Visited a colocation operator that rents cabinets by the kilowatt. They need a vertical intelligent PDU with 36 outlets at the rear of each cabinet, to bill and balance every server.

**Outlets**
- 30 IEC 60320 C13 and 6 C19, spread over at least 1,200 mm of height so that short cords reach.
- Each outlet is metered within 1%. Remote switching isn't wanted.
- Staff must see at a glance which outlets share a circuit.
- Plugs pull out at 10 to 60 N, and ordinary cords can be secured against a tug.

**Supply**
- 208 V three-phase, no neutral, NEMA L15-30P plug, 24 A a line continuously.
- One outlet may draw 16 A. No outlet may sit behind more than 20 A of protection.
- A knock mustn't switch off a circuit.

**Fit**
- Keyholes 1,556 mm apart in 2 mm sheet, with a 20 mm entry and a 10.5 mm slot. The panel is behind the unit or beside it.
- Room: 2,000 mm high including the cord fitting, 60 mm wide, 100 mm out from the panel behind.
- One technician hangs it: 10 kg at most with its cord.

**Service**
- Dry hot-aisle air up to 50 °C.
- Readings on the unit and over Ethernet, with sockets to link units and plug in room sensors.
- The electronics that show and send the readings must be replaceable without interrupting an outlet.
- IEC 62368-1, including a 250 N push on the enclosure.

**Business**
- 4,000 a year, works cost under US$480.
- The maker is a sheet-metal and moulding house with an assembly line. Its press brake takes long parts but can't fold deep, narrow U sections. Hand wiring is its scarcest labour.

The designer's answer:

**What the load comes to**

Full load is √3 × 208 V × 24 A = 8.6 kVA. Without a neutral, every outlet sits between two lines. Three equal circuits in delta each carry 24 / √3 = 13.9 A at full balanced load, and one of them may have to carry 16 A.

**Fitting 36 outlets and three breakers in the lane**

1. **One staggered line of outlets.** Two C13 abreast would fit in 60 mm, but 18 pairs at about 30 mm pitch bunch everything into some 550 mm, and spread out they need as long a case as one line. One line in six banks of 192 mm puts the outer outlets 1,323 mm apart. A straight row would leave 10.9 mm on each side of a C13 well. Staggering gathers 19 mm on one side, for cable-tie pockets and screw bosses. Outlets on the other side are turned round, so the return pins of all the C13 fall on one straight rail; a pad on it reaches the C19's.

2. **A raised breaker box.** A breaker is 38 mm deep. In a body 50.8 mm deep it leaves 10.4 mm behind it, too little for the input board. Putting the 242 mm board beside the breakers instead makes the unit 2,026 mm over the gland, which is too long. I raise the first 334 mm to 84 mm and put the board under the breakers. The wires beneath them reach 42.7 mm and the breaker bodies start at 44.8 mm.

3. **Three two-pole 20 A breakers, two banks each.** Hydraulic-magnetic ones trip on coil current, so hot-aisle air doesn't lower their rating as it does a thermal breaker's. The rocker lies level with its bezel when on. Dark, grey and white outlets match the breaker labels. The two C19 on a circuit share its 16 A.

**A steel case that can hang by its back or side**

4. **Channel.** Powder-coated DC01 steel, 1.2 mm, 50.8 mm wide and deep, punched and folded. As deep as it is wide, it needs a gooseneck punch; a trial fold on the maker's brake must show that it clears. An aluminium extrusion would go outside the maker's trade and still need a separate breaker box.

5. **Cover and bridges.** The 84 mm deep cover is beyond the brake, so it is formed in a die. So are the bridges, at 28,000 a year. The cord cap, end cap and step plate are punched and folded.

6. **Flush screws.** A side may lie against the cabinet, so case screws are countersunk. Their M3 threads sit in drawn collars: 2.3 mm of thread, where bare sheet gives 1.2.

7. **Mounting.** Buttons 18.4 mm across with a 9.5 mm neck screw into M4 clinch nuts in the back or either side. If one button carries all 7.5 kg, its screw sees 74 N / 8.8 mm² = 8 MPa in shear and, with the load 3 mm out, at most 60 MPa in bending; class 8.8 yields at 640.

**Outlets without 108 hand-made joints**

8. **Rails and a board in place of wires.** Each bank has a copper return rail, a copper earth rail and a circuit board. The return rail is 6.3 × 0.8 mm. Beside a contact slot 4.4 mm² remains, or 3.7 A/mm² at 16 A.

9. **Contacts.** Tinned brass, 0.7 mm, two leaves about 1.6 mm apart for a 2 mm pin. I estimate 10 N a leaf and 20 to 30 N to pull a plug. A ledge in the moulding backs them up against the pull. The 36 line contacts are soldered to the boards. The other 72 are staked and soldered to the rails.

10. **Mouldings.** Flame-retardant polycarbonate, one four-outlet and one two-outlet shape, each in three colours. Two tools make all 12. The contact cavities open to the back, and only the side screw holes need slides. A cover behind the rails keeps them apart and passes a plug's push to the board.

**Metering at the price**

11. **Shunts.** Thirty-six current transformers would strain the cost aim. Each outlet gets a 0.5 milliohm shunt instead: 16² × 0.0005 = 0.13 W. The price is that each bank's meter card floats on a mains pole, so it needs its own small supply and optocouplers. The same card serves all six banks and the inlet. Shunts, supplies, optocouplers and the banks' terminal blocks aren't in the model yet and have to be laid out.

12. **Earth.** Each bank's earth has its own lead and stud, so no bank depends on another's joint.

**Changing the controller with the outlets live**

13. **A closed steel pocket.** Only the low-voltage supply and data bus enter it, through two grommets. The controller comes out on two captive screws.

14. **A floating connector.** The backplane moves 0.7 mm each way, and a funnel on the controller finds its socket before the pins do. Ground pins enter 5.9 mm, supply 5.1 and signals 4.3, so they connect in that order.

**Making, at 4,000 a year**

- Channel, cord cap, end cap, step plate: turret punch and brake, powder coat. Holes stay clear of bends and earth points are masked.
- Pocket: the same in galvanised sheet, uncoated.
- Breaker cover, bridges: pierced and formed in dies, powder coat.
- Contacts, rails: progressive die, tin plate. Bends need an inside radius no smaller than the strip's thickness.
- Outlet mouldings, rail covers, controller face, tub, keys: injection moulded, with draft on the deep walls and cored bosses.
- Labels, liner, lens: film cut on steel-rule dies.
- Buttons: cold headed, zinc plated.
- Circuit boards: FR4, etched, placed, reflowed and wave soldered, with wide copper for 16 A.
- Bought: breakers, gland, plug and cord, transformers, terminal block, display, jacks, switches, connectors, clamps, fasteners.

**Assembly**

1. Press nuts, studs and standoffs into the sheet parts before coating.
2. Fit the earth leads, liner and clamps, and lay the harness in the open channel.
3. Screw in the pocket with its backplane, the first bridge with the step plate, the other bridges and the end cap.
4. Build each bank, set its bus number, wire it and screw it in through the sides.
5. Fit the input board and cord cap. Connect earth first, then the phases, from above.
6. Fit the breakers to the cover, wire them beside the channel and screw the cover on. The wire loops for this aren't drawn yet; they must fit between the breakers.
7. Fit the buttons and plug in the controller. Test earth and insulation, calibrate, and run under load.

**Check against the brief**

| Target | Verdict |
|---|---|
| 30 C13, 6 C19 | met |
| Spread 1,200 mm | met, 1,323 |
| Height 2,000 mm | met, 1,784 over the gland; 216 left for the cord's bend |
| Width 60 mm | met, 50.8 |
| 100 mm from the panel | met, 89.4 with a rocker off and 1 mm of play in the keyholes |
| Keyholes, back or side | met, 1,556 apart; heads 18.4 in 20, necks 9.5 in 10.5 and 3 long for 2 mm sheet |
| 10 kg | 5.5 kg plus an estimated 2 for cord and wires; to be weighed |
| Protection of 20 A or less | met, 20 A on each circuit |
| Circuits told apart | met, three colours |
| Knock on a breaker | rocker level with its bezel; to be tested |
| 24 A a line, 16 A at an outlet, 50 °C | to be tested; 25 W over 0.30 m² of steel at 8 W/m²K is about 10 K on the case, or 15 K over 0.21 m² with its back against the panel |
| Metering within 1% | to be tested |
| Plugs 10 to 60 N | to be tested |
| Cords secured | tie pockets beside every outlet; to be tested |
| Display, Ethernet, links, sensors | display, Ethernet jack and four port jacks drawn; their circuits have to be designed |
| Controller swap | outlet wiring untouched; live mating to be tested |
| IEC 62368-1, 250 N push | to be tested |
| Scarce hand wiring | 54 power and earth wire ends and 14 bus plugs remain; to be timed |
| US$480 | not costed; shunts, two outlet moulds and one meter card serve it, but parts and labour must be priced before release |

Trade-offs I accept:
- The wells have no windows for locking cords, so a cord is secured only by a tie.
- Bank numbers are set by hand.
- Linked units need a terminating plug at each end of the chain.

Still open: endwise, the controller's 1.2 mm of play and the socket's 0.7 can add up to more than the funnel's 1.4 mm lead, so the technician may have to nudge it. The lead must grow past 1.9 mm, or the controller's play shrink below 0.7.

design.py (build123d, millimetres) builds the pieces and their assembly, and ends with product, the parts list, where each made piece names the folder of its shop programs. Its other words: bodies: what moves as one, the first standing still; joins: how the copies of a body hold; joints: a tree, each at 0 in the pose drawn; after: joints that move first; holds_by: the pair that keeps a setting, or hand, or load; stops: copies that meet at the end of a range; cables: drawn only; order: each copy with the way it comes from, and how far; show: about six seconds of the product at work; stands: false if it is held, hung or bolted down; mounted: what a wall, door or bench holds; set: formed after fitting; comes_out: pulls right out; yearly: how many are made in a year; spec: the ratings, loads, sizes and flows of such a product; tools: tool points with their payload. Part 1 of 2:

FILE: design.py
"""In the pieces x runs from the cord end and z from the back face; FLOOR stands them on the mounting buttons, along +y."""
from itertools import pairwise
from math import cos, radians, sin, tan

from build123d import *


# Steel case
LENGTH, WIDTH, DEPTH = 1750, 50.8, 50.8
BOX_LENGTH, BOX_DEPTH, SEAM = 334, 84, 0.3
SHEET, BEND_R, RELIEF = 1.2, 1.2, 1.6
BEND = BEND_R + SHEET
HALF = WIDTH / 2
INNER = HALF - SHEET - 0.2  # half the width of the legs that nest in the covers
EDGE_GAP = 0.4  # where a cut edge faces a wall
EDGE_Y = HALF - SHEET - EDGE_GAP
SINK_D, SINK_HOLE, COLLAR_H = 5.1, 3.4, 1.1
CLINCH_HOLE = {3: 4.2, 4: 5.4, 5: 6.4}
WEB = INNER - BEND - 0.8  # half the width of a flange between two bends
LOW_Z, EAR_Z = 8.7, 4  # the lowest row of screws, and the foot of the legs behind it
BOX_SCREWS = [(171, LOW_Z), (321, LOW_Z), (93, 38), (183, 38), (240, 34)]
CORD_CAP_SCREW, END_CAP_SCREW, EAR = 21, 9, 6  # from the end face; an ear runs on past its screw
FLANGE_X, FLANGE_Z = (CORD_CAP_SCREW + EAR + 1, BOX_LENGTH - 3), 13.3  # the channel's flanges inside the cover
HIGH_X, HIGH_Z = (84, 249), 43  # where they rise to the upper screws
STEP_X, ARM_SCREW, ARM_Z = 340, (290, 34), (28, 40)
STEP_EAR, STEP_EAR_Z = 27, ARM_Z[1] + 0.2
STEP_SCREWS = [(STEP_X, 13), (STEP_X, 37)]
EARTH_SCREW = (18.5, -13.5)
COVER_STUD, STUD_D, STUD_L = (33, 32), 4, 10  # earth stud: x and z in the far wall
CORD_STUD, BOND_STUD, BANK_STUD = (66, -12), (40, 12), (130, 16)  # earth studs: x and y in the back
GLAND_Z, GLAND_D, GLAND_HOLE, CORD_D = 30, 25, 25.4, 16  # M25 x 1.5

# Toolless mounting: buttons 18.4 across and 1556 apart, on the back or on either side
BUTTON_PITCH, MOUNT_X, MOUNT_Z = 1556, (40, 64), 17.5
BUTTON_D, BUTTON_HEAD, BUTTON_NECK, BUTTON_H, BUTTON_BORE, BUTTON_SINK = 18.4, 3, 9.5, 6, 4.5, 9.4
BOX_MOUNTS = [(x, MOUNT_Z) for x in MOUNT_X]
FRONT_MOUNTS = [(x + BUTTON_PITCH, MOUNT_Z) for x in MOUNT_X]

# Breakers
BREAKER_X = [69 + 101 * k for k in range(3)]
BREAKER_BODY, TERMINAL_X, TERMINAL_Z = (50.8, 38, 38), 29, 50
POLE_Y, BREAKER_SCREW_X = 9.5, 22.5
BREAKER_SCREWS = [(sx * BREAKER_SCREW_X, sy * POLE_Y) for sx in (-1, 1) for sy in (-1, 1)]
BEZEL, BEZEL_CUT, BEZEL_H = (35, 19.2), (35.4, 19.6), 2
ROCKER_PIVOT, ROCKER_SWING = Vector(2.7, -POLE_Y, BOX_DEPTH + BEZEL_H - 2.5), 15
LABEL, LABEL_R, LABEL_T = (70, 45), 2.5, 0.25

# Outlet banks; x from the start of a bank
BANK_X, BANK_LENGTH, BANK_SPLIT, BRIDGE = [355, 560, 927, 1132, 1337, 1542], 192, 128, 13
BRIDGE_X = sorted([x + BANK_LENGTH + BRIDGE / 2 for x in BANK_X[:-1]] + [BANK_X[2] - BRIDGE / 2])
FACE_Z, RIM_Z, FACE_T, WALL, DRAFT, ROOT_R = 53.3, 47.6, 2, 1.5, 0.6, 0.5
C13_BOSS, C13_CHAMFER, C13_WELL, C13_WELL_CHAMFER = (15.8, 23), 4.8, (21.8, 29), 6.5  # IEC 60320 C13, sheet F
C19_BOSS, C19_WELL = (28, 20), (35, 27)  # IEC 60320 C19, sheet J
C13_PINS, C13_SLOT = {"line": (2, 7, 180), "return": (2, -7, 180), "earth": (-2, 0, 0)}, (4.6, 2.4)  # x, y, turn of the contact
C19_PINS, C19_SLOT = {"line": (-6.5, -4, 180), "return": (6.5, -4, 0), "earth": (0, 4, 0)}, (6.6, 2.4)
C13_PARTITIONS, C19_PARTITIONS = [(0, 3.5, 16, 2), (0, -3.5, 16, 2)], [(0, 0, 28, 2.4), (0, -5, 2.4, 10)]  # x, y, w, h
C19_PARTITIONS += [(x, y + s * 3.5, 1.2, 2) for x, y, _ in C19_PINS.values() for s in (-1, 1)]  # ribs centre its contacts
WELL_DEPTH, WELL_WALL, CHAMBER_WALL = {"C13": 18, "C19": 20}, 1.3, 1.8  # IEC 60320 sheets F and J
LEDGE, LEDGE_X, LEDGE_GAP = (9, 1.2), 3.6, 0.15
ROW_Y, TIE_Y = 8.2, 14.6
OUTLETS = [("C19", 30, 9.2, 0), ("C13", 63, ROW_Y, 0), ("C13", 89, -ROW_Y, 180), ("C13", 111, ROW_Y, 0),
           ("C13", 144.5, -ROW_Y, 180), ("C13", 166.5, ROW_Y, 0)]
NECKS = [(OUTLETS[k][1] + OUTLETS[k + 1][1]) / 2 for k in (2, 4)]  # where the wells of a pair run together
TIE_SLOT, TIE_BAR = (14.5, 4), 1.5
TIE_DEPTH, TIE_HOLE, TIE_PLAY = 3.6, (1.9, 3.8), 0.3  # the bar is cored through a hole, which a post of the rail cover fills
TIE_R = (TIE_SLOT[0] ** 2 / 4 + TIE_DEPTH ** 2) / (2 * TIE_DEPTH)
BANK_SCREW_Z, NEAR_SCREWS = 42, [x + 2 for x in NECKS]
FAR_SCREWS = [6] + [x - 2 for x in NECKS]
BOARD_BOSSES, BOSS_D, PILOT_D = [(6, 11), (47.5, -17), (91.5, 16.5), (124.5, -17), (131.5, 17), (181.5, -17)], 6.2, 2.5
SIDE_BOSS, SIDE_PILOT, PILOT_DEPTH = 5.3, 2.1, 7.4
BACK_Z = FACE_Z - WELL_DEPTH["C19"] - WALL

# Contacts and rails
STRIP, STRIP_R, LEAF_W, LEAF_Y, LEAF_GAP = 0.7, 1, 6, 1.75, 0.4
WEB_Z, WEB_H, LEAF_ROOT, LEAF_L, LEAF_IN, LIP_L, LIP_OUT = 2.8, 5.9, 9.5, 6, 6, 1.5, 30  # the web stands a creepage distance above the rails
TAIL_W, TAIL_L, TAIL_POINT = 4.6, 3, 0.6
STAKE_SLOT, STAKE_HEAD = (TAIL_W + 0.15, STRIP + 0.15), (TAIL_W + 0.6, STRIP + 0.7, 0.4)
RAIL_T, RAIL_R, RETURN_W, EARTH_W, RAIL_PLAY = 0.8, 0.8, 6.3, 4.6, 0.25
EARTH_Y = ROW_Y + LEAF_Y - EARTH_W / 2
RETURN_X, RETURN_PAD = (30, 172.5), (32.7, 40.5, 9)
EARTH_TAB_X, EARTH_TAB_Z, EARTH_CROSS, EARTH_JOG, EARTH_ENDS = 189.5, 19, 176, (42, 5), (25.5, 86.5)
DETENT_D, DETENT_Z, TAB_POINT, CRIMP_DROP = 1.65, 4, 1, 3.5  # tab 6.3 x 0.8, DIN 46244
RAIL_Z = BACK_Z - RAIL_T
COVER_POST, PIP_D, BOARD_T = 3, 3, 1.6
OUTLET_BOARD_X, OUTLET_BOARD_W = (2, 187), 45
OUTLET_BOARD_Z = RAIL_Z - WALL - COVER_POST  # its face toward the outlets
FEED, BANK_BUS = (16, -10.5), [(176.5, -4.5), (183, -4.5)]  # its terminal block, and the bus in and out
CLAMP, CLAMP_WALL, CLAMP_X = (14, 42, 7), 1.5, 100  # holds the wires down on the back

# Input board
INPUT_X, INPUT_W, INPUT_Z = (78, 320), 43, 12
INPUT_POSTS = [(97, -15), (97, 11), (245, -15), (245, 15), (314, -15), (314, 15)]
LINE_CT_X, BRANCH_CT_X, CT_Y, CT_BODY, CT_HOLE_Z = 85, 302, (-14, 0, 14), (8, 13, 16), 9
BLOCK_X, BLOCK_Y, BLOCK_BODY = 116, (-14, -3, 8), (20, 33, 16)
INPUT_BUS = (272, -17)
LINER_T, LINER_R, LINER_HOLE = 0.5, 2, 4.6

# Meter card, the same on every bank and on the input board
CARD, CARD_HEADER_X, CARD_GAP = (46, 22), 19.5, 2.5
BANK_CARD, INPUT_CARD = (113, 0), (274, 3)

# Controller; x from its middle
CONTROL_X, BAY, SKIRT_Z = (BRIDGE_X[1] + BRIDGE_X[2]) / 2, BRIDGE_X[2] - BRIDGE_X[1] - BRIDGE, 42.5
CONTROL_L = BAY - 1.8
CAPTIVE_X = 68.5
CAPTIVE_L, CAPTIVE_THREAD, CAPTIVE_BOSS, RETAINER_D, RETAINER_ROOM = 38, 3.6, 8.4, 4.8, 6.2
POCKET_SCREWS = [(-58.5, 22.5), (58.5, 22.5)]
POCKET_Z, POCKET_END, POCKET_RIM, POCKET_TOP = 12.8, 76.8, 41.5, 49
POCKET_WALL_Y, SEAT_Z = INNER - SHEET - EDGE_GAP, POCKET_Z + SHEET
GROMMETS, GROMMET_D = [(-41, 0), (41, 0)], 12
KEYS, KEY_D = [(-43 + 12.5 * k, 15) for k in range(3)], 8
DISPLAY, WINDOW, LENS, LENS_T, LENS_R = (-32, -4), (32, 18), (36, 22), 0.5, 0.5
JACK, JACK_H = (16, 16), 16.5
ETHERNET, USB, USB_SHELL = (9.5, 10.5), (9.5, -10.5), (14.4, 7)
PORT_X, PORT_Y = (29.5, 45.5), 10.5
LAMP, RESET, RESET_D = (-9, -3), (-8, -14), 1.6
RESET_TUBE, RESET_ROOM = 4, 3.5  # leads a pin to the switch
CONTROL_BOARD, CONTROL_BOSSES = (122, 41), [(sx * 57.3, sy * 16.5) for sx in (-1, 1) for sy in (-1, 1)]
CONTROL_Z = DEPTH - JACK_H  # top of the board
TUB, TUB_Z, TUB_RIM = (126, 44.8), 27.7, DEPTH - FACE_T - 0.4
TUB_PIPS = [(x, s * 16) for x in (-24, 10, 37.5) for s in (-1, 1)]  # under the keys and the jacks, clear of their solder joints
HEADER, PIN_PITCH = (15.2, 5), 2.54
PIN_LENGTHS = [9.2, 8.4, 7.6, 7.6, 7.6, 7.6]  # ground makes first, then the supply, then the signals; a 2.54 socket strip takes 3.7 to 6.35 of each
BACKPLANE, BACKPLANE_POSTS = (60, 30), [(-25, -10), (-25, 10), (25, -10), (25, 10)]
STANDOFF_H, WASHER_T, SHOULDER_D, SHOULDER_H, FLOAT = 6, 0.5, 4, 1.8, 0.7  # the backplane floats on shoulder screws
BACKPLANE_Z, FLOAT_HOLE, BUS_X = POCKET_Z + STANDOFF_H + WASHER_T, SHOULDER_D + 2 * FLOAT, 21.5
FUNNEL_Z, FUNNEL_WALL, FUNNEL_LEAD = BACKPLANE_Z + BOARD_T + 0.6, 2.2, 1.2
SWITCH_H, PLUNGER_D, KEY_TRAVEL, FACE_GAP = 3.6, 3.5, 0.25, 0.5  # keys and display stay this far under the face

UP = (Align.CENTER, Align.CENTER, Align.MIN)
DOWN = (Align.CENTER, Align.CENTER, Align.MAX)
FLIP = Rot(180, 0, 0)


def span(x0, x1, y0, y1, z0, z1, mode=Mode.ADD):
    with Locations(((x0 + x1) / 2, (y0 + y1) / 2, (z0 + z1) / 2)):
        Box(abs(x1 - x0), abs(y1 - y0), abs(z1 - z0), mode=mode)


def folded(plane, width, *path, t=SHEET, r=BEND_R):
    """Sheet that is bent along its middle line."""
    with BuildPart() as strip:
        with BuildSketch(plane):
            with BuildLine():
                FilletPolyline(*path, radius=r + t / 2)
            trace(line_width=t)
        extrude(amount=width, dir=plane.z_dir)
    return strip.part


def channel(x0, x1, half, web, rim):
    """A U along x, the outside of its web at z = web."""
    y, z = half - SHEET / 2, web + (SHEET if rim > web else -SHEET) / 2
    return folded(Plane.YZ.offset(x0), x1 - x0, (-y, rim), (-y, z), (y, z), (y, rim))


def sides(points, half=HALF, which=(-1, 1)):
    """Places on the side faces, z pointing outward."""
    return [Pos(x, s * half, z) * Rot(-90 * s, 0, 0) for x, z in points for s in which]


def countersinks(places):
    with Locations(*places):
        CounterSinkHole(SINK_HOLE / 2, SINK_D / 2, depth=SHEET, counter_sink_angle=90)


def holes(places, d, depth=SHEET):
    with Locations(*places):
        Cylinder(d / 2, depth, align=DOWN, mode=Mode.SUBTRACT)


def collars(places):
    """Drawn collars, tapped M3."""
    with Locations(*places):
        Cylinder((3 + SHEET) / 2, SHEET + COLLAR_H, align=DOWN)
    holes(places, 3, SHEET + COLLAR_H)


def pilots(points, z, depth):
    """Cored holes for tapping screws, from below."""
    with Locations(*[(x, y, z) for x, y in points]):
        Cone(PILOT_D / 2, PILOT_D / 2 - depth * tan(radians(DRAFT)), depth, align=UP, mode=Mode.SUBTRACT)


def back(points, z=0):
    """Places on a face that looks down, z pointing outward."""
    return [Pos(x, y, z) * FLIP for x, y in points]


BANK_NEAR = [(x0 + x, BANK_SCREW_Z) for x0 in BANK_X for x in NEAR_SCREWS]
BANK_FAR = [(x0 + x, BANK_SCREW_Z) for x0 in BANK_X for x in FAR_SCREWS]
BOX_SINKS = BOX_SCREWS + [ARM_SCREW, (CORD_CAP_SCREW, LOW_Z)]
BRIDGE_SINKS = STEP_SCREWS + [(x, LOW_Z) for x in BRIDGE_X + [LENGTH - END_CAP_SCREW]]
POCKET_SINKS = [(CONTROL_X + x, z) for x, z in POCKET_SCREWS]
BACK_MOUNTS = [(x, 0) for x, _ in BOX_MOUNTS + FRONT_MOUNTS]
FOOT_SINKS = [(CORD_CAP_SCREW, 0), (LENGTH - END_CAP_SCREW, 0)]
BACK_STUDS = [BOND_STUD, CORD_STUD] + [(x + BANK_STUD[0], BANK_STUD[1]) for x in BANK_X]
NOTCHES = [(x - SEAM, x + length + SEAM, z) for x, length, z in [(x, BANK_LENGTH, RIM_Z) for x in BANK_X] + [(CONTROL_X - BAY / 2, BAY, SKIRT_Z - EDGE_GAP)]]
SIDE_START = BOX_LENGTH + SEAM


def make_channel():
    """The back and both sides of the case; the sockets and the controller sit in notches of its rims."""
    with BuildPart() as case:
        add(channel(SIDE_START, LENGTH, HALF, 0, DEPTH))
        add(channel(*FLANGE_X, INNER, 0, FLANGE_Z))
        add(channel(*HIGH_X, INNER, 0, HIGH_Z))
        span(0, SIDE_START, -WEB, WEB, 0, SHEET)
        span(0, FLANGE_X[0] - RELIEF, -INNER, INNER, 0, SHEET)
        for x0, x1, z in NOTCHES:
            span(x0, x1, -HALF, HALF, z, DEPTH, Mode.SUBTRACT)
        collars(sides(BOX_SCREWS, INNER))
        countersinks(sides(BRIDGE_SINKS + POCKET_SINKS) + sides(BANK_NEAR, which=[-1]) + sides(BANK_FAR, which=[1]) + back(FOOT_SINKS))
        holes(back(BACK_MOUNTS) + sides(FRONT_MOUNTS), CLINCH_HOLE[4])
        holes(back(INPUT_POSTS), CLINCH_HOLE[3])
        holes(back(BACK_STUDS), STUD_D)
    return case.part


def make_breaker_cover():
    with BuildPart() as cover:
        add(channel(0, BOX_LENGTH, HALF, BOX_DEPTH, 0))
        with Locations(*[(x, -POLE_Y, BOX_DEPTH) for x in BREAKER_X]):
            Box(*BEZEL_CUT, SHEET, align=DOWN, mode=Mode.SUBTRACT)
        holes([(x0 + x, y, BOX_DEPTH) for x0 in BREAKER_X for x, y in BREAKER_SCREWS], SINK_HOLE)
        holes([(*EARTH_SCREW, BOX_DEPTH)], CLINCH_HOLE[5])
        holes(sides([COVER_STUD], which=[1]), STUD_D)
        holes(sides(BOX_MOUNTS), CLINCH_HOLE[4])
        countersinks(sides(BOX_SINKS))
    return cover.part


BOX_CEILING = BOX_DEPTH - SHEET - EDGE_GAP


def make_cord_cap():
    """An end wall with two ears for the cover and a foot for the channel."""
    mid, y, ear = SHEET / 2, INNER - SHEET / 2, CORD_CAP_SCREW + EAR
    with BuildPart() as wall:
        add(folded(Plane.XY.offset(EAR_Z), BOX_CEILING - BEND_R - EAR_Z, (ear, -y), (mid, -y), (mid, y), (ear, y)))
        add(folded(Plane.XZ.offset(-WEB), 2 * WEB, (mid, BOX_CEILING), (mid, SHEET + mid), (ear, SHEET + mid)))
        collars(sides([(CORD_CAP_SCREW, LOW_Z)], INNER) + back([(CORD_CAP_SCREW, 0)], SHEET))
        holes([Pos(SHEET, 0, GLAND_Z) * Rot(0, 90, 0)], GLAND_HOLE)
    return wall.part


def make_bridge():
    with BuildPart() as bridge:
        add(channel(SEAM - BRIDGE / 2, BRIDGE / 2 - SEAM, INNER, DEPTH, EAR_Z))
        collars(sides([(0, LOW_Z)], INNER))
    return bridge.part


def make_first_bridge():
    """Its two arms reach into the breaker cover and tie it to the channel."""
    with BuildPart() as bridge:
        add(channel(SIDE_START, BANK_X[0] - SEAM, INNER, DEPTH, EAR_Z))
        for s in (-1, 1):
            span(ARM_SCREW[0] - EAR, SIDE_START, s * INNER, s * (INNER - SHEET), *ARM_Z)
        collars(sides(STEP_SCREWS + [ARM_SCREW], INNER))
        countersinks([Pos(STEP_X, 0, DEPTH)])
    return bridge.part


END_CAP_L, CORNER = LENGTH - BANK_X[-1] - BANK_LENGTH - SEAM, BEND + 0.8


def make_end_cap():
    """An end wall with two ears, a foot and a top; x from the end face."""
    mid, y, end = SHEET / 2, INNER - SHEET / 2, END_CAP_L
    with BuildPart() as cap:
        add(folded(Plane.XY.offset(EAR_Z), DEPTH - CORNER - EAR_Z, (end, -y), (mid, -y), (mid, y), (end, y)))
        add(folded(Plane.XZ.offset(-WEB), 2 * WEB, (end, SHEET + mid), (mid, SHEET + mid), (mid, DEPTH - mid), (end, DEPTH - mid)))
        span(CORNER, end, -EDGE_Y, EDGE_Y, DEPTH - SHEET, DEPTH)
        collars(sides([(END_CAP_SCREW, LOW_Z)], INNER) + back([(END_CAP_SCREW, 0)], SHEET))
    return cap.part


STEP_BACK, STEP_FOOT, STEP_TOP = SIDE_START - BEND, DEPTH + EDGE_GAP, BOX_CEILING - BEND_R
STEP_FACE = STEP_BACK + SHEET


def make_step_plate():
    """Closes the breaker box above the first bridge; under a push its two ears bear on that bridge's arms."""
    x, y, z, end = STEP_BACK + SHEET / 2, INNER - SHEET / 2, DEPTH - 1.5 * SHEET, STEP_FACE - STEP_EAR
    with BuildPart() as plate:
        add(folded(Plane.XZ.offset(-WEB), 2 * WEB, (x, BOX_CEILING), (x, z), (STEP_X + EAR, z)))
        add(folded(Plane.XY.offset(STEP_FOOT), STEP_TOP - STEP_FOOT, (end, -y), (x, -y), (x, y), (end, y)))
        for s in (-1, 1):
            span(end, STEP_FACE - CORNER, s * INNER, s * (INNER - SHEET), STEP_EAR_Z, STEP_FOOT)
        collars([Pos(STEP_X, 0, DEPTH - SHEET)])
    return plate.part


def make_pocket():
    """A well that parts the controller from the mains wiring: its end walls reach the bridges, and its floor seats the screws."""
    x, low, side = POCKET_END - SHEET / 2, POCKET_Z + SHEET / 2, POCKET_END - CORNER
    with BuildPart() as pocket:
        add(channel(-side, side, INNER, POCKET_Z, POCKET_RIM))
        add(folded(Plane.XZ.offset(-WEB), 2 * WEB, (-x, POCKET_TOP), (-x, low), (x, low), (x, POCKET_TOP)))
        for s in (-1, 1):
            span(s * POCKET_END, s * (POCKET_END - SHEET), -POCKET_WALL_Y, POCKET_WALL_Y, POCKET_Z + CORNER, POCKET_TOP)
        collars(sides(POCKET_SCREWS, INNER) + [Pos(s * CAPTIVE_X, 0, SEAT_Z) for s in (-1, 1)])
        holes(back(BACKPLANE_POSTS, POCKET_Z), CLINCH_HOLE[3])
        holes(back(GROMMETS, POCKET_Z), GROMMET_D)
    return pocket.part


def make_button():
    with BuildPart() as button:
        with BuildSketch(Plane.XZ) as half:
            bore, sink, under = BUTTON_BORE / 2, BUTTON_SINK / 2, BUTTON_HEAD - BUTTON_H
            Polygon((bore, 0), (bore, sink - bore - BUTTON_H), (sink, -BUTTON_H), (BUTTON_D / 2, -BUTTON_H), (BUTTON_D / 2, under),
                    (BUTTON_NECK / 2, under), (BUTTON_NECK / 2, 0), align=None)
            fillet(half.vertices().group_by(Axis.X)[-1], 0.8)
            fillet(half.vertices().filter_by(lambda v: abs(v.X - BUTTON_NECK / 2) < 0.01), 0.4)
        revolve(axis=Axis.Z)
    return button.part


def make_label():
    with BuildPart() as label:
        with BuildSketch():
            RectangleRounded(*LABEL, LABEL_R)
            with Locations((0, -POLE_Y)):
                Rectangle(*BEZEL_CUT, mode=Mode.SUBTRACT)
            with Locations(*BREAKER_SCREWS):
                Circle(SINK_HOLE / 2, mode=Mode.SUBTRACT)
        extrude(amount=LABEL_T)
    return label.part


def make_liner():
    with BuildPart() as liner:
        with BuildSketch():
            with Locations((sum(INPUT_X) / 2, 0)):
                RectangleRounded(INPUT_X[1] - INPUT_X[0], INPUT_W, LINER_R)
            with Locations(*INPUT_POSTS):
                Circle(LINER_HOLE / 2, mode=Mode.SUBTRACT)
        extrude(amount=LINER_T)
    return liner.part

def outline(kind, well, grow=0.0):
    """An outlet's boss, or the well round it."""
    with BuildSketch() as shape:
        if kind == "C19":
            w, h = C19_WELL if well else C19_BOSS
            RectangleRounded(w + 2 * grow, h + 2 * grow, (4.5 if well else 3) + grow)
        else:
            (w, h), cut = (C13_WELL, C13_WELL_CHAMFER) if well else (C13_BOSS, C13_CHAMFER)
            x, y, cut = w / 2 + grow, h / 2 + grow, cut + (2 - 2 ** 0.5) * grow
            Polygon((x, -y), (x, y), (cut - x, y), (-x, y - cut), (-x, cut - y), (cut - x, -y), align=None)
            fillet(shape.vertices(), max((3 if well else 1.8) + grow, 0.5))
    return shape.sketch.face()


def outlet(kind):
    """One outlet about its middle: the cup, the well, and the room behind for three contacts."""
    depth = WELL_DEPTH[kind]
    top, floor, root = FACE_Z - FACE_T, FACE_Z - depth, depth * tan(radians(DRAFT))
    pins, slot = (C19_PINS, C19_SLOT) if kind == "C19" else (C13_PINS, C13_SLOT)
    with BuildPart() as cup:
        extrude(Pos(0, 0, top) * outline(kind, True, WELL_WALL), top - floor + WALL, dir=(0, 0, -1), taper=DRAFT)
        extrude(Pos(0, 0, floor) * outline(kind, False), floor - BACK_Z, dir=(0, 0, -1), taper=DRAFT)
    with BuildPart() as well:
        extrude(Pos(0, 0, FACE_Z) * outline(kind, True), depth, dir=(0, 0, -1), taper=DRAFT)
        extrude(Pos(0, 0, floor) * outline(kind, False, root / 2), depth, dir=(0, 0, 1), taper=DRAFT, mode=Mode.SUBTRACT)
    with BuildPart() as room:
        extrude(Pos(0, 0, BACK_Z) * outline(kind, False, -CHAMBER_WALL), top - BACK_Z, dir=(0, 0, 1), taper=DRAFT)
        for x, y, w, h in C19_PARTITIONS if kind == "C19" else C13_PARTITIONS:
            with BuildSketch(Plane.XY.offset(top)), Locations((x, y)):
                Rectangle(w, h)
            extrude(amount=top - BACK_Z, dir=(0, 0, -1), taper=DRAFT, mode=Mode.SUBTRACT)
        for pin in pins.values():
            with BuildSketch(Plane.XY.offset(top)), Locations(place_of(*pin) * Pos(LEDGE_X, 0)):
                Rectangle(*LEDGE, align=(Align.MIN, Align.CENTER))
            extrude(amount=top - BACK_Z - WEB_Z - WEB_H - LEDGE_GAP, dir=(0, 0, -1), taper=DRAFT, mode=Mode.SUBTRACT)
        with Locations(*[(x, y, top) for x, y, _ in pins.values()]):
            Box(*slot, FACE_T, align=UP)
    return cup.part, well.part, room.part


def place_of(x, y, turn):
    return Pos(x, y) * Rot(0, 0, turn)


TIES = [(x + (0 if kind == "C19" else 2 if y > 0 else -2), -TIE_Y if y > 0 else TIE_Y) for kind, x, y, _ in OUTLETS]


def trough(grow):
    with BuildPart() as round_floor:
        with BuildSketch(Plane.XY.offset(FACE_Z)):
            Rectangle(2 * (TIE_R + grow), TIE_SLOT[1] + 2 * grow)
        extrude(amount=TIE_R, dir=(0, 0, -1), taper=1)
        with Locations((0, 0, FACE_Z - TIE_DEPTH + TIE_R)):
            Cylinder(TIE_R + grow, TIE_R, rotation=(90, 0, 0), mode=Mode.INTERSECT)
    return round_floor.part


def tie_slots(x0, x1):
    """Two pockets beside each outlet; their round floor leads a cable tie under the bar between them and up again."""
    with BuildPart() as slots:
        with Locations(*[t for t in TIES if x0 < t[0] < x1]):
            add(trough(0))
            with Locations((0, 0, FACE_Z)):
                Box(TIE_BAR, TIE_R, TIE_R, align=DOWN, mode=Mode.SUBTRACT)
    return slots.part


def socket(x0, x1):
    """The moulding that carries the outlets between x0 and x1 of a bank."""
    top, middle = FACE_Z - FACE_T, (x0 + x1) / 2
    within = lambda points: [p for p in points if x0 < p[0] < x1]
    outlets = [(place_of(x, y, turn), outlet(kind)) for kind, x, y, turn in OUTLETS if x0 < x < x1]
    screws = sides(within([(x, BANK_SCREW_Z) for x in NEAR_SCREWS]), INNER, [-1]) + sides(within([(x, BANK_SCREW_Z) for x in FAR_SCREWS]), INNER, [1])
    with BuildPart() as body:
        with BuildSketch(Plane.XY.offset(RIM_Z)), Locations((middle, 0)):
            RectangleRounded(x1 - x0, WIDTH, 0.8)
        extrude(amount=FACE_Z - RIM_Z, taper=1)
        fillet(body.edges().group_by(Axis.Z)[-1], 0.5)
        with BuildSketch(Plane.XY.offset(RIM_Z)), Locations((middle, 0)):
            Rectangle(x1 - x0 - 2 * WALL, WIDTH - 2 * WALL)
        extrude(amount=top - RIM_Z, taper=1, mode=Mode.SUBTRACT)
        fillet(body.edges().filter_by_position(Axis.Z, top - 0.01, top + 0.01), ROOT_R)
        add([place * cup for place, (cup, _, _) in outlets])
        with BuildSketch(Plane.XY.offset(top)), Locations(*within(BOARD_BOSSES)):
            Circle(BOSS_D / 2)
        extrude(amount=top - RAIL_Z, dir=(0, 0, -1), taper=DRAFT)
        pilots(within(BOARD_BOSSES), RAIL_Z, top - RAIL_Z)
        with Locations(*within(TIES)):
            add(trough(WELL_WALL))
        with BuildSketch(Plane.XY.offset(top)), Locations(*within([(x, 0) for x in NECKS] + [((OUTLETS[1][1] + OUTLETS[2][1]) / 2, 0)])):
            Rectangle(6, 9)
        extrude(amount=WELL_DEPTH["C13"] + WALL - FACE_T, dir=(0, 0, -1), taper=DRAFT)
        if x0 < EARTH_TAB_X < x1:  # a rib takes the push on the earth tab
            with BuildSketch(Plane.XY.offset(top)), Locations((EARTH_TAB_X, 0)):
                Rectangle(EARTH_TAB_X - EARTH_CROSS, WALL, align=(Align.MAX, Align.CENTER))
            extrude(amount=top - BACK_Z, dir=(0, 0, -1), taper=DRAFT)
        with BuildSketch(Plane.XY.offset(top)), Locations(*[(s.position.X, s.position.Y * (1 - 4 / INNER)) for s in screws]):
            Rectangle(SIDE_BOSS, 8.2)
        extrude(amount=top - BANK_SCREW_Z + SIDE_BOSS / 2, dir=(0, 0, -1), taper=DRAFT)
        add([place * cut for place, (_, well, room) in outlets for cut in (well, room)], mode=Mode.SUBTRACT)
        with BuildSketch(Plane.XY.offset(FACE_Z)), Locations(*within([(x, 0) for x in NECKS])):
            Rectangle(3.6, 3.4)
        extrude(amount=WELL_DEPTH["C13"], dir=(0, 0, -1), taper=DRAFT, mode=Mode.SUBTRACT)
        add(tie_slots(x0, x1), mode=Mode.SUBTRACT)
        with Locations(*[(x, y, top) for x, y in within(TIES)]):
            Box(*TIE_HOLE, TIE_DEPTH, align=DOWN, mode=Mode.SUBTRACT)
        holes(screws, SIDE_PILOT, PILOT_DEPTH)
    return body.part


FOUR_WAY, TWO_WAY = (0, BANK_SPLIT - SEAM / 2), (BANK_SPLIT + SEAM / 2, BANK_LENGTH)


def make_four_way_socket():
    return socket(*FOUR_WAY)


def make_two_way_socket():
    return socket(*TWO_WAY)


def contacts(pole):
    """Where the contacts of one pole stand in a bank."""
    return [Pos(0, 0, BACK_Z) * place_of(x, y, turn) * place_of(*(C19_PINS if kind == "C19" else C13_PINS)[pole]) for kind, x, y, turn in OUTLETS]


TAILS = [(p * Pos(0, -LEAF_Y)).position for p in contacts("line")]
STAKES = {pole: [tuple((p * Pos(0, LEAF_Y)).position)[:2] for p in contacts(pole)] for pole in ("return", "earth")}
RETURN_TAB_X, LINE_SHOULDER = RETURN_X[0] + RAIL_T / 2, OUTLET_BOARD_Z - BACK_Z


def tail_outline(shoulder, length, point=0, width=TAIL_W):
    """A tail that hangs from its shoulder, with the corners cut off its tip."""
    half = [(width / 2, shoulder), (width / 2, shoulder - length + point)] + [(width / 2 - point, shoulder - length)] * bool(point)
    return half + [(-x, z) for x, z in reversed(half)]


def contact(side, shoulder, *tail):
    """Two leaves on a web, 1.63 apart at the throat, press a pin of 2 with 10 N; the leaf on one side runs on to a shoulder and a tail."""
    throat = Vector(LEAF_Y - LEAF_L * sin(radians(LEAF_IN)), LEAF_ROOT + LEAF_L * cos(radians(LEAF_IN)))
    lip = throat + Vector(sin(radians(LIP_OUT)), cos(radians(LIP_OUT))) * LIP_L
    leaf = [(LEAF_Y, LEAF_ROOT), (throat.X, throat.Y), (lip.X, lip.Y)]
    plane, edge, web = Plane.YZ.offset(-LEAF_W / 2), LEAF_W / 2, LEAF_W / 2 + LEAF_GAP + STRIP_R + STRIP / 2
    with BuildPart() as clip:
        for s, foot in ((side, shoulder), (-side, WEB_Z)):
            add(folded(plane, LEAF_W, *[(s * y, z) for y, z in [(LEAF_Y, foot), *leaf]], t=STRIP, r=STRIP_R))
        add(folded(Plane.XY.offset(WEB_Z), WEB_H, (edge, -LEAF_Y), (web, -LEAF_Y), (web, LEAF_Y), (edge, LEAF_Y), t=STRIP, r=STRIP_R))
        with BuildSketch(Plane.XZ.offset(-side * LEAF_Y)):
            Polygon(*tail_outline(shoulder, *tail), align=None)
        extrude(amount=STRIP / 2, both=True)
    return clip.part


def make_rail_contact():
    """Its tail passes through a slot of the rail and is staked behind it."""
    with BuildPart() as clip:
        add(contact(1, 0, RAIL_T))
        with Locations((0, LEAF_Y, -RAIL_T)):
            Box(*STAKE_HEAD, align=DOWN)
    return clip.part


def make_line_contact():
    return contact(-1, LINE_SHOULDER, TAIL_L, TAIL_POINT)


def stake_slots(pole):
    with Locations(*[(x, y, RAIL_Z) for x, y in STAKES[pole]]):
        Box(*STAKE_SLOT, RAIL_T, align=UP, mode=Mode.SUBTRACT)


RETURN_TAB_Z = OUTLET_BOARD_Z - TAIL_L


def make_return_rail():
    z = RAIL_Z + RAIL_T / 2
    with BuildPart() as rail:
        add(folded(Plane.XZ.offset(-RETURN_W / 2), RETURN_W, (RETURN_TAB_X, RETURN_TAB_Z), (RETURN_TAB_X, z), (RETURN_X[1], z), t=RAIL_T, r=RAIL_R))
        chamfer(rail.edges().filter_by(Axis.X).group_by(Axis.Z)[0], TAIL_POINT)
        span(*RETURN_PAD[:2], 0, RETURN_PAD[2], RAIL_Z, BACK_Z)
        stake_slots("return")
    return rail.part


def earth_outline():
    (jog, rise), (far, near), a, b, end = EARTH_JOG, EARTH_ENDS, EARTH_Y, EARTH_Y + EARTH_W, EARTH_CROSS + EARTH_W
    return [(far, a + rise), (jog, a + rise), (jog + rise, a), (EARTH_CROSS, a), (EARTH_CROSS, -a), (near, -a), (near, -b), (end, -b),
            (end, b), (jog + rise + 2, b), (jog + 2, b + rise), (far, b + rise)]


def make_earth_rail():
    x, z = EARTH_TAB_X, RAIL_Z + RAIL_T / 2
    with BuildPart() as rail:
        with BuildSketch(Plane.XY.offset(RAIL_Z)):
            Polygon(*earth_outline(), align=None)
        extrude(amount=RAIL_T, dir=(0, 0, 1))
        add(folded(Plane.XZ.offset(-RETURN_W / 2), RETURN_W, (EARTH_CROSS, z), (x, z), (x, EARTH_TAB_Z), t=RAIL_T, r=RAIL_R))
        chamfer(rail.edges().filter_by(Axis.X).group_by(Axis.Z)[0], TAB_POINT)
        holes([Pos(x + RAIL_T / 2, 0, EARTH_TAB_Z + DETENT_Z) * Rot(0, 90, 0)], DETENT_D, RAIL_T)
        stake_slots("earth")
    return rail.part


def make_rail_cover():
    """Holds the rails against the sockets and parts them by two ribs; a pip behind each outlet passes a plug's push on to the board."""
    middle, length, post = sum(OUTLET_BOARD_X) / 2, OUTLET_BOARD_X[1] - OUTLET_BOARD_X[0], FACE_Z - TIE_DEPTH + 0.1
    with BuildPart() as cover:
        with BuildSketch(Plane.XY.offset(RAIL_Z)), Locations((middle, 0)):
            RectangleRounded(length, OUTLET_BOARD_W, 2)
        extrude(amount=-WALL)
        with Locations(*[(x, y, OUTLET_BOARD_Z) for x, y in BOARD_BOSSES]):
            Cylinder(BOSS_D / 2 + 0.1, COVER_POST, align=UP)
        with Locations(*[(a.position + b.position) / 2 + (0, 0, OUTLET_BOARD_Z - BACK_Z) for a, b in zip(contacts("return"), contacts("earth"))]):
            Cylinder(PIP_D / 2, COVER_POST, align=UP)
        fillet(cover.faces().filter_by(Axis.Z).sort_by(Axis.Z)[-2].edges().filter_by(lambda edge: edge.is_closed), ROOT_R)
        for s in (-1, 1):
            for x0, x1 in ((EARTH_JOG[0] + 6, EARTH_CROSS - RAIL_PLAY), (EARTH_CROSS + EARTH_W + RAIL_PLAY, OUTLET_BOARD_X[1] - 2)):  # the gap locates the earth rail
                span(x0, x1, s * (RETURN_W / 2 + RAIL_PLAY), s * (EARTH_Y - RAIL_PLAY), RAIL_Z, BACK_Z)
        with BuildSketch(Plane.XY.offset(post)), Locations(*TIES):
            Rectangle(*[size - TIE_PLAY for size in TIE_HOLE])
        extrude(amount=post - RAIL_Z, dir=(0, 0, -1), taper=-DRAFT)
        chamfer(cover.edges().group_by(Axis.Z)[-1], TIE_PLAY)
        with Locations(*[(x, y, RAIL_Z) for x, y in STAKES["return"] + STAKES["earth"]]):
            Box(STAKE_HEAD[0] + 0.6, STAKE_HEAD[1] + 0.6, STAKE_HEAD[2] + 0.1, align=DOWN, mode=Mode.SUBTRACT)
        holes([(x, y, RAIL_Z) for x, y in BOARD_BOSSES], 3.2, WALL + COVER_POST)
        with Locations(*[(p.X, p.Y, RAIL_Z) for p in TAILS]):
            Box(LEAF_W + 0.4, STRIP + 0.3, WALL, align=DOWN, mode=Mode.SUBTRACT)
        with BuildSketch(Plane.XY.offset(RAIL_Z)), Locations(*[(p.X, p.Y) for p in TAILS]):
            Rectangle(LEAF_W + 1.4, STRIP + 1.3)  # a funnel for the tail
        extrude(amount=0.8, dir=(0, 0, -1), taper=35, mode=Mode.SUBTRACT)
        with Locations((RETURN_TAB_X + 0.2, 0, RAIL_Z)):
            Box(2, RETURN_W + 0.6, WALL, align=DOWN, mode=Mode.SUBTRACT)
    return cover.part


def board(x0, x1, width, screws, slots=(), hole=3.2):
    with BuildPart() as laminate:
        with BuildSketch():
            with Locations(((x0 + x1) / 2, 0)):
                Rectangle(x1 - x0, width)
            for screw_place in screws:
                with Locations(screw_place):
                    Circle(hole / 2, mode=Mode.SUBTRACT)
            for x, y, length, w, turn in slots:
                with Locations((x, y)):
                    SlotOverall(length, w, rotation=turn, mode=Mode.SUBTRACT)
        extrude(amount=BOARD_T)
    return laminate.part


TAIL_SLOT, TAB_SLOT = (TAIL_W + 0.8, STRIP + 0.4), (RETURN_W + 1.1, 1.2)


def make_outlet_board():
    """Lies with its parts toward the back of the case."""
    slots = [(p.X, -p.Y, *TAIL_SLOT, 0) for p in TAILS] + [(RETURN_TAB_X, 0, *TAB_SLOT, 90)]
    return board(*OUTLET_BOARD_X, OUTLET_BOARD_W, [(x, -y) for x, y in BOARD_BOSSES], slots)


def make_input_board():
    return board(*INPUT_X, INPUT_W, INPUT_POSTS)


def make_controller_board():
    return board(-CONTROL_BOARD[0] / 2, CONTROL_BOARD[0] / 2, CONTROL_BOARD[1], CONTROL_BOSSES)


def make_backplane():
    return board(-BACKPLANE[0] / 2, BACKPLANE[0] / 2, BACKPLANE[1], BACKPLANE_POSTS, hole=FLOAT_HOLE)


def make_meter_card():
    return board(-CARD[0] / 2, CARD[0] / 2, CARD[1], [])


CAPTIVE_SEAT = DEPTH - FACE_T


def make_controller_face():
    under, screws = DEPTH - FACE_T, [(s * CAPTIVE_X, 0) for s in (-1, 1)]
    with BuildPart() as face:
        with BuildSketch(Plane.XY.offset(SKIRT_Z)):
            RectangleRounded(CONTROL_L, WIDTH, 1)
        extrude(amount=DEPTH - SKIRT_Z, taper=1)
        fillet(face.edges().group_by(Axis.Z)[-1], 0.7)
        with BuildSketch(Plane.XY.offset(SKIRT_Z)):
            Rectangle(CONTROL_L - 2 * FACE_T, WIDTH - 2 * FACE_T)
        extrude(amount=under - SKIRT_Z, taper=1, mode=Mode.SUBTRACT)
        fillet(face.edges().filter_by_position(Axis.Z, under - 0.01, under + 0.01), ROOT_R)
        with BuildSketch(Plane.XY.offset(under)), Locations(*CONTROL_BOSSES):
            Circle(BOSS_D / 2)
        extrude(amount=under - CONTROL_Z, dir=(0, 0, -1), taper=DRAFT)
        pilots(CONTROL_BOSSES, CONTROL_Z, under - CONTROL_Z)
        with BuildSketch(Plane.XY.offset(under)), Locations(*screws):
            Circle(CAPTIVE_BOSS / 2)
        extrude(amount=under - SEAT_Z, dir=(0, 0, -1), taper=DRAFT)
        with BuildSketch(Plane.XY.offset(SEAT_Z)), Locations(*screws):
            Circle(RETAINER_D / 2 + 0.2)  # room in which the retaining washer rises
        extrude(amount=RETAINER_ROOM, taper=DRAFT, mode=Mode.SUBTRACT)
        with BuildSketch(Plane.XY.offset(under)), Locations(*screws):
            Circle(1.7)
        extrude(amount=under - SEAT_Z, dir=(0, 0, -1), taper=-DRAFT, mode=Mode.SUBTRACT)
        holes([(x, y, DEPTH) for x, y in screws], 6.4, DEPTH - CAPTIVE_SEAT)
        with BuildSketch(Plane.XY.offset(under)), Locations(RESET):
            Circle(RESET_TUBE / 2)
        extrude(amount=under - CONTROL_Z - RESET_ROOM, dir=(0, 0, -1), taper=DRAFT)
        with BuildSketch(Plane.XY.offset(DEPTH)), Locations(RESET):
            Circle(RESET_D / 2)
        extrude(amount=DEPTH - CONTROL_Z, dir=(0, 0, -1), taper=-DRAFT, mode=Mode.SUBTRACT)
        with BuildSketch(Plane.XY.offset(DEPTH)):
            with Locations(*KEYS):
                Circle(KEY_D / 2 + 0.25)
            with Locations(DISPLAY):
                Rectangle(*WINDOW)
            with Locations(ETHERNET):
                Rectangle(JACK[0] + 0.5, JACK[1] + 0.5)
            with Locations(USB):
                Rectangle(USB_SHELL[0] + 0.5, USB_SHELL[1] + 0.5)
            with Locations(*[(sum(PORT_X) / 2, s * PORT_Y) for s in (-1, 1)]):
                Rectangle(2 * JACK[0] + 0.5, JACK[1] + 0.5)
            with Locations(LAMP):
                Circle(1.65)
        extrude(amount=-FACE_T, mode=Mode.SUBTRACT)
        with Locations((*DISPLAY, DEPTH)):
            Box(LENS[0] + 0.3, LENS[1] + 0.3, LENS_T, align=DOWN, mode=Mode.SUBTRACT)
    return face.part


def make_controller_tub():
    rim, seat = TUB_RIM, CONTROL_Z - BOARD_T
    with BuildPart() as tub:
        with BuildSketch(Plane.XY.offset(rim)):
            RectangleRounded(*TUB, 2)
        extrude(amount=rim - TUB_Z, dir=(0, 0, -1), taper=DRAFT)
        chamfer(tub.edges().group_by(Axis.Z)[0], 1)  # lead-in to the pocket
        with BuildSketch(Plane.XY.offset(rim)):
            RectangleRounded(TUB[0] - 2 * WALL, TUB[1] - 2 * WALL, 0.6)
        extrude(amount=rim - TUB_Z - WALL, dir=(0, 0, -1), taper=DRAFT, mode=Mode.SUBTRACT)
        with BuildSketch(Plane.XY.offset(TUB_Z + WALL)):
            with Locations(*CONTROL_BOSSES):
                Circle(BOSS_D / 2)
            with Locations(*TUB_PIPS):
                Circle(PIP_D / 2)
        extrude(amount=seat - TUB_Z - WALL, taper=1)
        holes([(x, y, seat) for x, y in CONTROL_BOSSES], 3.2, seat - TUB_Z)
        mouth = [size + 0.3 for size in HEADER]  # a funnel that finds the backplane's connector before the pins do
        with BuildSketch(Plane.XY.offset(TUB_Z)):
            RectangleRounded(*[size + 2 * FUNNEL_WALL for size in mouth], 1)
        extrude(amount=TUB_Z - FUNNEL_Z, dir=(0, 0, -1), taper=DRAFT)
        with BuildSketch(Plane.XY.offset(TUB_Z + WALL)):
            Rectangle(*mouth)
        extrude(amount=TUB_Z + WALL - FUNNEL_Z, dir=(0, 0, -1), taper=-DRAFT, mode=Mode.SUBTRACT)
        chamfer(tub.faces().sort_by(Axis.Z)[0].inner_wires()[0].edges(), FUNNEL_LEAD)
    return tub.part


KEY_TOP = DEPTH + 1
PLUNGER_TOP = KEY_TOP - FACE_T


def make_key():
    """Sits on its switch's plunger; the flange keeps it behind the face."""
    flange = DEPTH - FACE_T - FACE_GAP
    with BuildPart() as key:
        with Locations((0, 0, flange)):
            Cylinder(KEY_D / 2, KEY_TOP - flange, align=UP)
            Cylinder(KEY_D / 2 + 0.9, 1.2, align=DOWN)
        fillet(key.edges().group_by(Axis.Z)[-1], 0.6)
        holes([(0, 0, PLUNGER_TOP)], PLUNGER_D + 0.4, FACE_T + 1)
    return key.part


def make_lens():
    with BuildPart() as lens:
        with BuildSketch():
            RectangleRounded(*LENS, LENS_R)
        extrude(amount=LENS_T)
    return lens.part


# Bought parts, without their solder pins and insides
def screw(d, length, head_d, head_h, sunk=False, slot=None):
    """A sunk head lies below z = 0."""
    top = 0 if sunk else head_h
    with BuildPart() as body:
        if sunk:
            Cone(d / 2, head_d / 2, (head_d - d) / 2, align=DOWN)
        else:
            Cylinder(head_d / 2, head_h, align=UP)
            fillet(body.edges().group_by(Axis.Z)[-1], head_h * 0.45)
        Cylinder(d / 2, length, align=DOWN)
        with BuildSketch(Plane.XY.offset(top)):
            Rectangle(head_d, slot) if slot else RegularPolygon(d * 0.4, 6)
        extrude(amount=-d * 0.35, mode=Mode.SUBTRACT)
    return body.part

def ring(outer, bore, height, hexagon=False):
    with BuildPart() as body:
        with BuildSketch():
            RegularPolygon(outer / 2, 6, major_radius=False) if hexagon else Circle(outer / 2)
            Circle(bore / 2, mode=Mode.SUBTRACT)
        extrude(amount=height)
    return body.part


def clinch_nut(d, outer):
    with BuildPart() as nut:
        Cylinder(outer / 2, 2, align=UP)
        Cylinder(CLINCH_HOLE[d] / 2, 0.9, align=DOWN)
        Hole(d / 2)
    return nut.part


def make_ring_lug():
    with BuildPart() as lug:
        add(ring(8.5, 4.3, 0.8))
        span(3, 9, -2, 2, 0, 0.8)
        with Locations((13, 0, 2.7)):
            Cylinder(2.7, 10, rotation=(0, 90, 0))
    return lug.part


def make_receptacle():
    """Flag receptacle for a tab of 6.3 x 0.8; its latch, which drops into the tab's hole, is left undrawn"""
    with BuildPart() as receptacle:
        span(-1.7, 1.7, -3.8, 3.8, -CRIMP_DROP, 7.5)
        with Locations((0, 0, -CRIMP_DROP)):
            Cylinder(2.5, 7.6, rotation=(90, 0, 0))
        Box(RAIL_T, RETURN_W, 7.5, align=UP, mode=Mode.SUBTRACT)
    return receptacle.part


def make_wire_clamp():
    with BuildPart() as clamp:
        Box(*CLAMP, align=UP)
        with Locations((0, 0, CLAMP_WALL)):
            Box(CLAMP[0], *[size - 2 * CLAMP_WALL for size in CLAMP[1:]], align=UP, mode=Mode.SUBTRACT)
    return clamp.part


def make_grommet():
    with BuildPart() as grommet:
        Cylinder(GROMMET_D / 2, SHEET, align=UP)
        with Locations(Pos(0, 0, SHEET), FLIP):
            Cylinder(GROMMET_D / 2 + 1.5, 1.2, align=UP)
        Hole(3.25)
    return grommet.part


def make_shoulder_screw():
    with BuildPart() as body:
        with Locations((0, 0, SHOULDER_H)):
            add(screw(3, SHOULDER_H + 5, 7.5, 2))
        Cylinder(SHOULDER_D / 2, SHOULDER_H, align=UP)
    return body.part


def make_gland():
    with BuildPart() as gland:
        Cylinder(GLAND_D / 2, 10, align=DOWN)
        add(ring(33, CORD_D, 5, hexagon=True))
        Cylinder(14.5, 12, align=UP)
        with Locations((0, 0, 11)):
            add(ring(33, CORD_D, 16, hexagon=True))
            Cylinder(16, 23, align=UP)
        fillet(gland.edges().group_by(Axis.Z)[-1], 5)
        Hole(CORD_D / 2)
    return gland.part


def make_plug():
    """NEMA L15-30P: four curved blades on a circle of 25.4"""
    with BuildPart() as plug:
        Cone(16, 24, 25, align=UP)
        with Locations((0, 0, 25)):
            Cylinder(24, 50, align=UP)
        with BuildSketch(Plane.XY.offset(75)):
            Circle(13.6)
            Circle(11.8, mode=Mode.SUBTRACT)
            with BuildSketch(mode=Mode.INTERSECT), PolarLocations(12.7, 4):
                Rectangle(6, 9)
        extrude(amount=22)
    return plug.part


def make_breaker():
    """Two-pole hydraulic-magnetic breaker with a guarded flat rocker."""
    under, top, pivot = BOX_DEPTH - SHEET, BOX_DEPTH + BEZEL_H, ROCKER_PIVOT
    floor = pivot.Z - 11 * sin(radians(ROCKER_SWING)) - 1.5 * cos(radians(ROCKER_SWING))
    with BuildPart() as breaker:
        with Locations((0, 0, under)):
            Box(*BREAKER_BODY, align=DOWN)
        with Locations((0, -POLE_Y, under)):
            Box(*BEZEL, top - under, align=UP)
        with Locations((0, 0, TERMINAL_Z)), GridLocations(2 * TERMINAL_X, 2 * POLE_Y, 2, 2):
            Box(8, 9, 10, align=UP)
        holes([(x, y, under) for x, y in BREAKER_SCREWS], 3, 6)
        span(-8.2, 15, -POLE_Y - 7.5, -POLE_Y + 7.5, floor, top - 1.2, Mode.SUBTRACT)
        span(-7.5, 3.5, -POLE_Y - 7.5, -POLE_Y + 7.5, floor, top, Mode.SUBTRACT)
        span(11.5, 13, -POLE_Y - 3, -POLE_Y + 3, floor, top, Mode.SUBTRACT)  # a screwdriver switches it off here
    return breaker.part


def make_rocker():
    with BuildPart() as rocker:
        span(-9.7, 0, -7.3, 7.3, -4, 2.5)
        span(0, 11, -7.3, 7.3, -1.5, 1.3)
    return rocker.part


def make_current_transformer():
    with BuildPart() as transformer:
        Box(*CT_BODY, align=UP)
        fillet(transformer.edges().filter_by(Axis.X).group_by(Axis.Z)[-1], 5)
        with Locations((0, 0, CT_HOLE_Z)):
            Cylinder(3, CT_BODY[0], rotation=(0, 90, 0), mode=Mode.SUBTRACT)
    return transformer.part


def make_terminal_block():
    with BuildPart() as block:
        Box(*BLOCK_BODY, align=UP)
        holes([(x, y - BLOCK_Y[1], BLOCK_BODY[2]) for x in (-5, 5) for y in BLOCK_Y], 6, 2)
    return block.part


def make_jack():
    """RJ45 jack for a plug of 11.68 x 6.6, its latch toward +y and caught 8.5 above the floor."""
    with BuildPart() as jack:
        Box(*JACK, JACK_H, align=DOWN)
        span(-5.95, 5.95, -5.4, 1.5, -14, 0, Mode.SUBTRACT)
        span(-3.15, 3.15, 1.5, 3, -14, 0, Mode.SUBTRACT)
        span(-2, 2, 3, 5.5, -14, 0, Mode.SUBTRACT)
        span(-3.15, 3.15, 3, 5.5, -14, -5.5, Mode.SUBTRACT)
    return jack.part


def make_usb():
    """USB type A receptacle, 12.5 x 5.1 inside."""
    with BuildPart() as usb:
        Box(*USB_SHELL, JACK_H, align=DOWN)
        Box(12.5, 5.1, 9, align=DOWN, mode=Mode.SUBTRACT)
        span(-5.55, 5.55, 0.1, 1.95, -9, -0.5)
    return usb.part


def make_display():
    top = DEPTH - FACE_T - FACE_GAP
    with BuildPart() as display:
        span(-18, 18, -12, 12, top - 3, top)
        for s in (-1, 1):
            span(s * 15.5, s * 18, -5, 5, CONTROL_Z, top - 3)
    return display.part


def make_switch():
    with BuildPart() as switch:
        Box(6, 6, SWITCH_H, align=UP)
        holes([(0, 0, SWITCH_H)], PLUNGER_D + 0.1, 2 + KEY_TRAVEL)
    return switch.part


HEADER_PINS = GridLocations(PIN_PITCH, PIN_PITCH, 6, 2).locations


def make_header():
    with BuildPart() as header:
        Box(*HEADER, 2.5, align=DOWN)
        for place, length in zip(HEADER_PINS, PIN_LENGTHS + PIN_LENGTHS[::-1]):
            with Locations(place):
                Box(0.64, 0.64, length, align=DOWN)
        chamfer([edge for tips in header.faces().filter_by(Axis.Z).group_by(Axis.Z)[:3] for edge in tips.edges()], 0.22)
    return header.part


def make_header_socket():
    with BuildPart() as body:
        Box(*HEADER, 8.5, align=UP)
        with Locations((0, 0, 8.5)), Locations(*HEADER_PINS):
            Box(0.7, 0.7, 7, align=DOWN, mode=Mode.SUBTRACT)
            Cone(0.35, 1.1, 0.8, align=DOWN, mode=Mode.SUBTRACT)
    return body.part


FLOOR = Pos(0, 0, BUTTON_H) * Rot(0, 0, 90)
CONTROL = FLOOR * Pos(CONTROL_X, 0, 0)
BANKS = [FLOOR * Pos(x, 0, 0) for x in BANK_X]
BREAKERS = [FLOOR * Pos(x, 0, 0) for x in BREAKER_X]
SIDE_SINKS = BOX_SINKS + BRIDGE_SINKS + POCKET_SINKS
INPUT_TOP = INPUT_Z + BOARD_T
CARDS = [bank * Pos(*BANK_CARD, OUTLET_BOARD_Z - BOARD_T) * FLIP for bank in BANKS] + [FLOOR * Pos(*INPUT_CARD, INPUT_TOP)]
STUDS = [Pos(COVER_STUD[0], HALF, COVER_STUD[1]) * Rot(90, 0, 0)] + [Pos(*at) * Rot(0, 0, 180 if at == CORD_STUD else 0) for at in BACK_STUDS]
LUGS = [stud * Pos(0, 0, SHEET + 0.6) for stud in STUDS]
CLAMPS = [x + CLAMP_X for x in BANK_X] + [CONTROL_X + s * CAPTIVE_X for s in (-1, 1)]
PLUG_AT = (-85, 110, 24 - BUTTON_H)  # the cord is 3 m long

if __name__ == "__main__":
    four_way, two_way, label = make_four_way_socket(), make_two_way_socket(), make_label()
    line_contact, rail_contact, return_rail, earth_rail = make_line_contact(), make_rail_contact(), make_return_rail(), make_earth_rail()
    rail_cover, outlet_board, button, key, bridge = make_rail_cover(), make_outlet_board(), make_button(), make_key(), make_bridge()
    breaker, rocker, transformer, jack, switch, lug = make_breaker(), make_rocker(), make_current_transformer(), make_jack(), make_switch(), make_ring_lug()
    case_screw, socket_screw = screw(3, 5, SINK_D, 0, sunk=True), screw(2.5, 8, SINK_D, 0, sunk=True)
    breaker_screw, board_screw, tapping_screw = screw(3, 6, 5.7, 1.65), screw(3, 6, 5.6, 2.4), screw(2.9, 13, 5.5, 2.4)
    captive_screw, button_screw = screw(3, CAPTIVE_L, 5.5, 2), screw(4, 10, 9, 0, sunk=True)
    mount_nut, standoff, retainer = clinch_nut(4, 7.9), ring(CLINCH_HOLE[3], 3, STANDOFF_H), ring(RETAINER_D, 2.92, 0.5)
    plunger = Cylinder(PLUNGER_D / 2, PLUNGER_TOP - CONTROL_Z - SWITCH_H + 2, align=DOWN)
    card, card_header, receptacle = make_meter_card(), Box(*HEADER[::-1], CARD_GAP, align=UP), make_receptacle()
    wire_clamp, grommet, shoulder_screw = make_wire_clamp(), make_grommet(), make_shoulder_screw()
    inside = Pos(0, 0, -SHEET) * FLIP
    assembly = Compound(children=[
        FLOOR * make_channel(),  # Channel-1
        FLOOR * make_breaker_cover(),  # Breaker cover-1
        FLOOR * make_cord_cap(),  # Cord cap-1
        FLOOR * Pos(LENGTH, 0, 0) * Rot(0, 0, 180) * make_end_cap(),  # End cap-1
        FLOOR * make_first_bridge(),  # First bridge-1
        *[FLOOR * Pos(x, 0, 0) * bridge for x in BRIDGE_X],  # Bridge
        FLOOR * make_step_plate(),  # Step plate-1
        CONTROL * make_pocket(),  # Pocket-1
        *[CONTROL * Pos(x, y, POCKET_Z) * grommet for x, y in GROMMETS],  # Grommet
        *[FLOOR * Pos(x, 0, SHEET) * wire_clamp for x in CLAMPS],  # Wire clamp
        *[FLOOR * p * case_screw for p in sides(SIDE_SINKS) + [Pos(STEP_X, 0, DEPTH)] + back(FOOT_SINKS)],  # Case screw
        *[FLOOR * p * inside * mount_nut for p in sides(BOX_MOUNTS + FRONT_MOUNTS) + back(BACK_MOUNTS)],  # Mounting nut
        *[FLOOR * Pos(x, y, 0) * button for x, y in BACK_MOUNTS[::2]],  # Button
        *[FLOOR * p * button_screw for p in back(BACK_MOUNTS[::2], 0.2 - BUTTON_H)],  # Button screw
        *[bank * four_way for bank in BANKS[:2]],  # Dark four-way socket
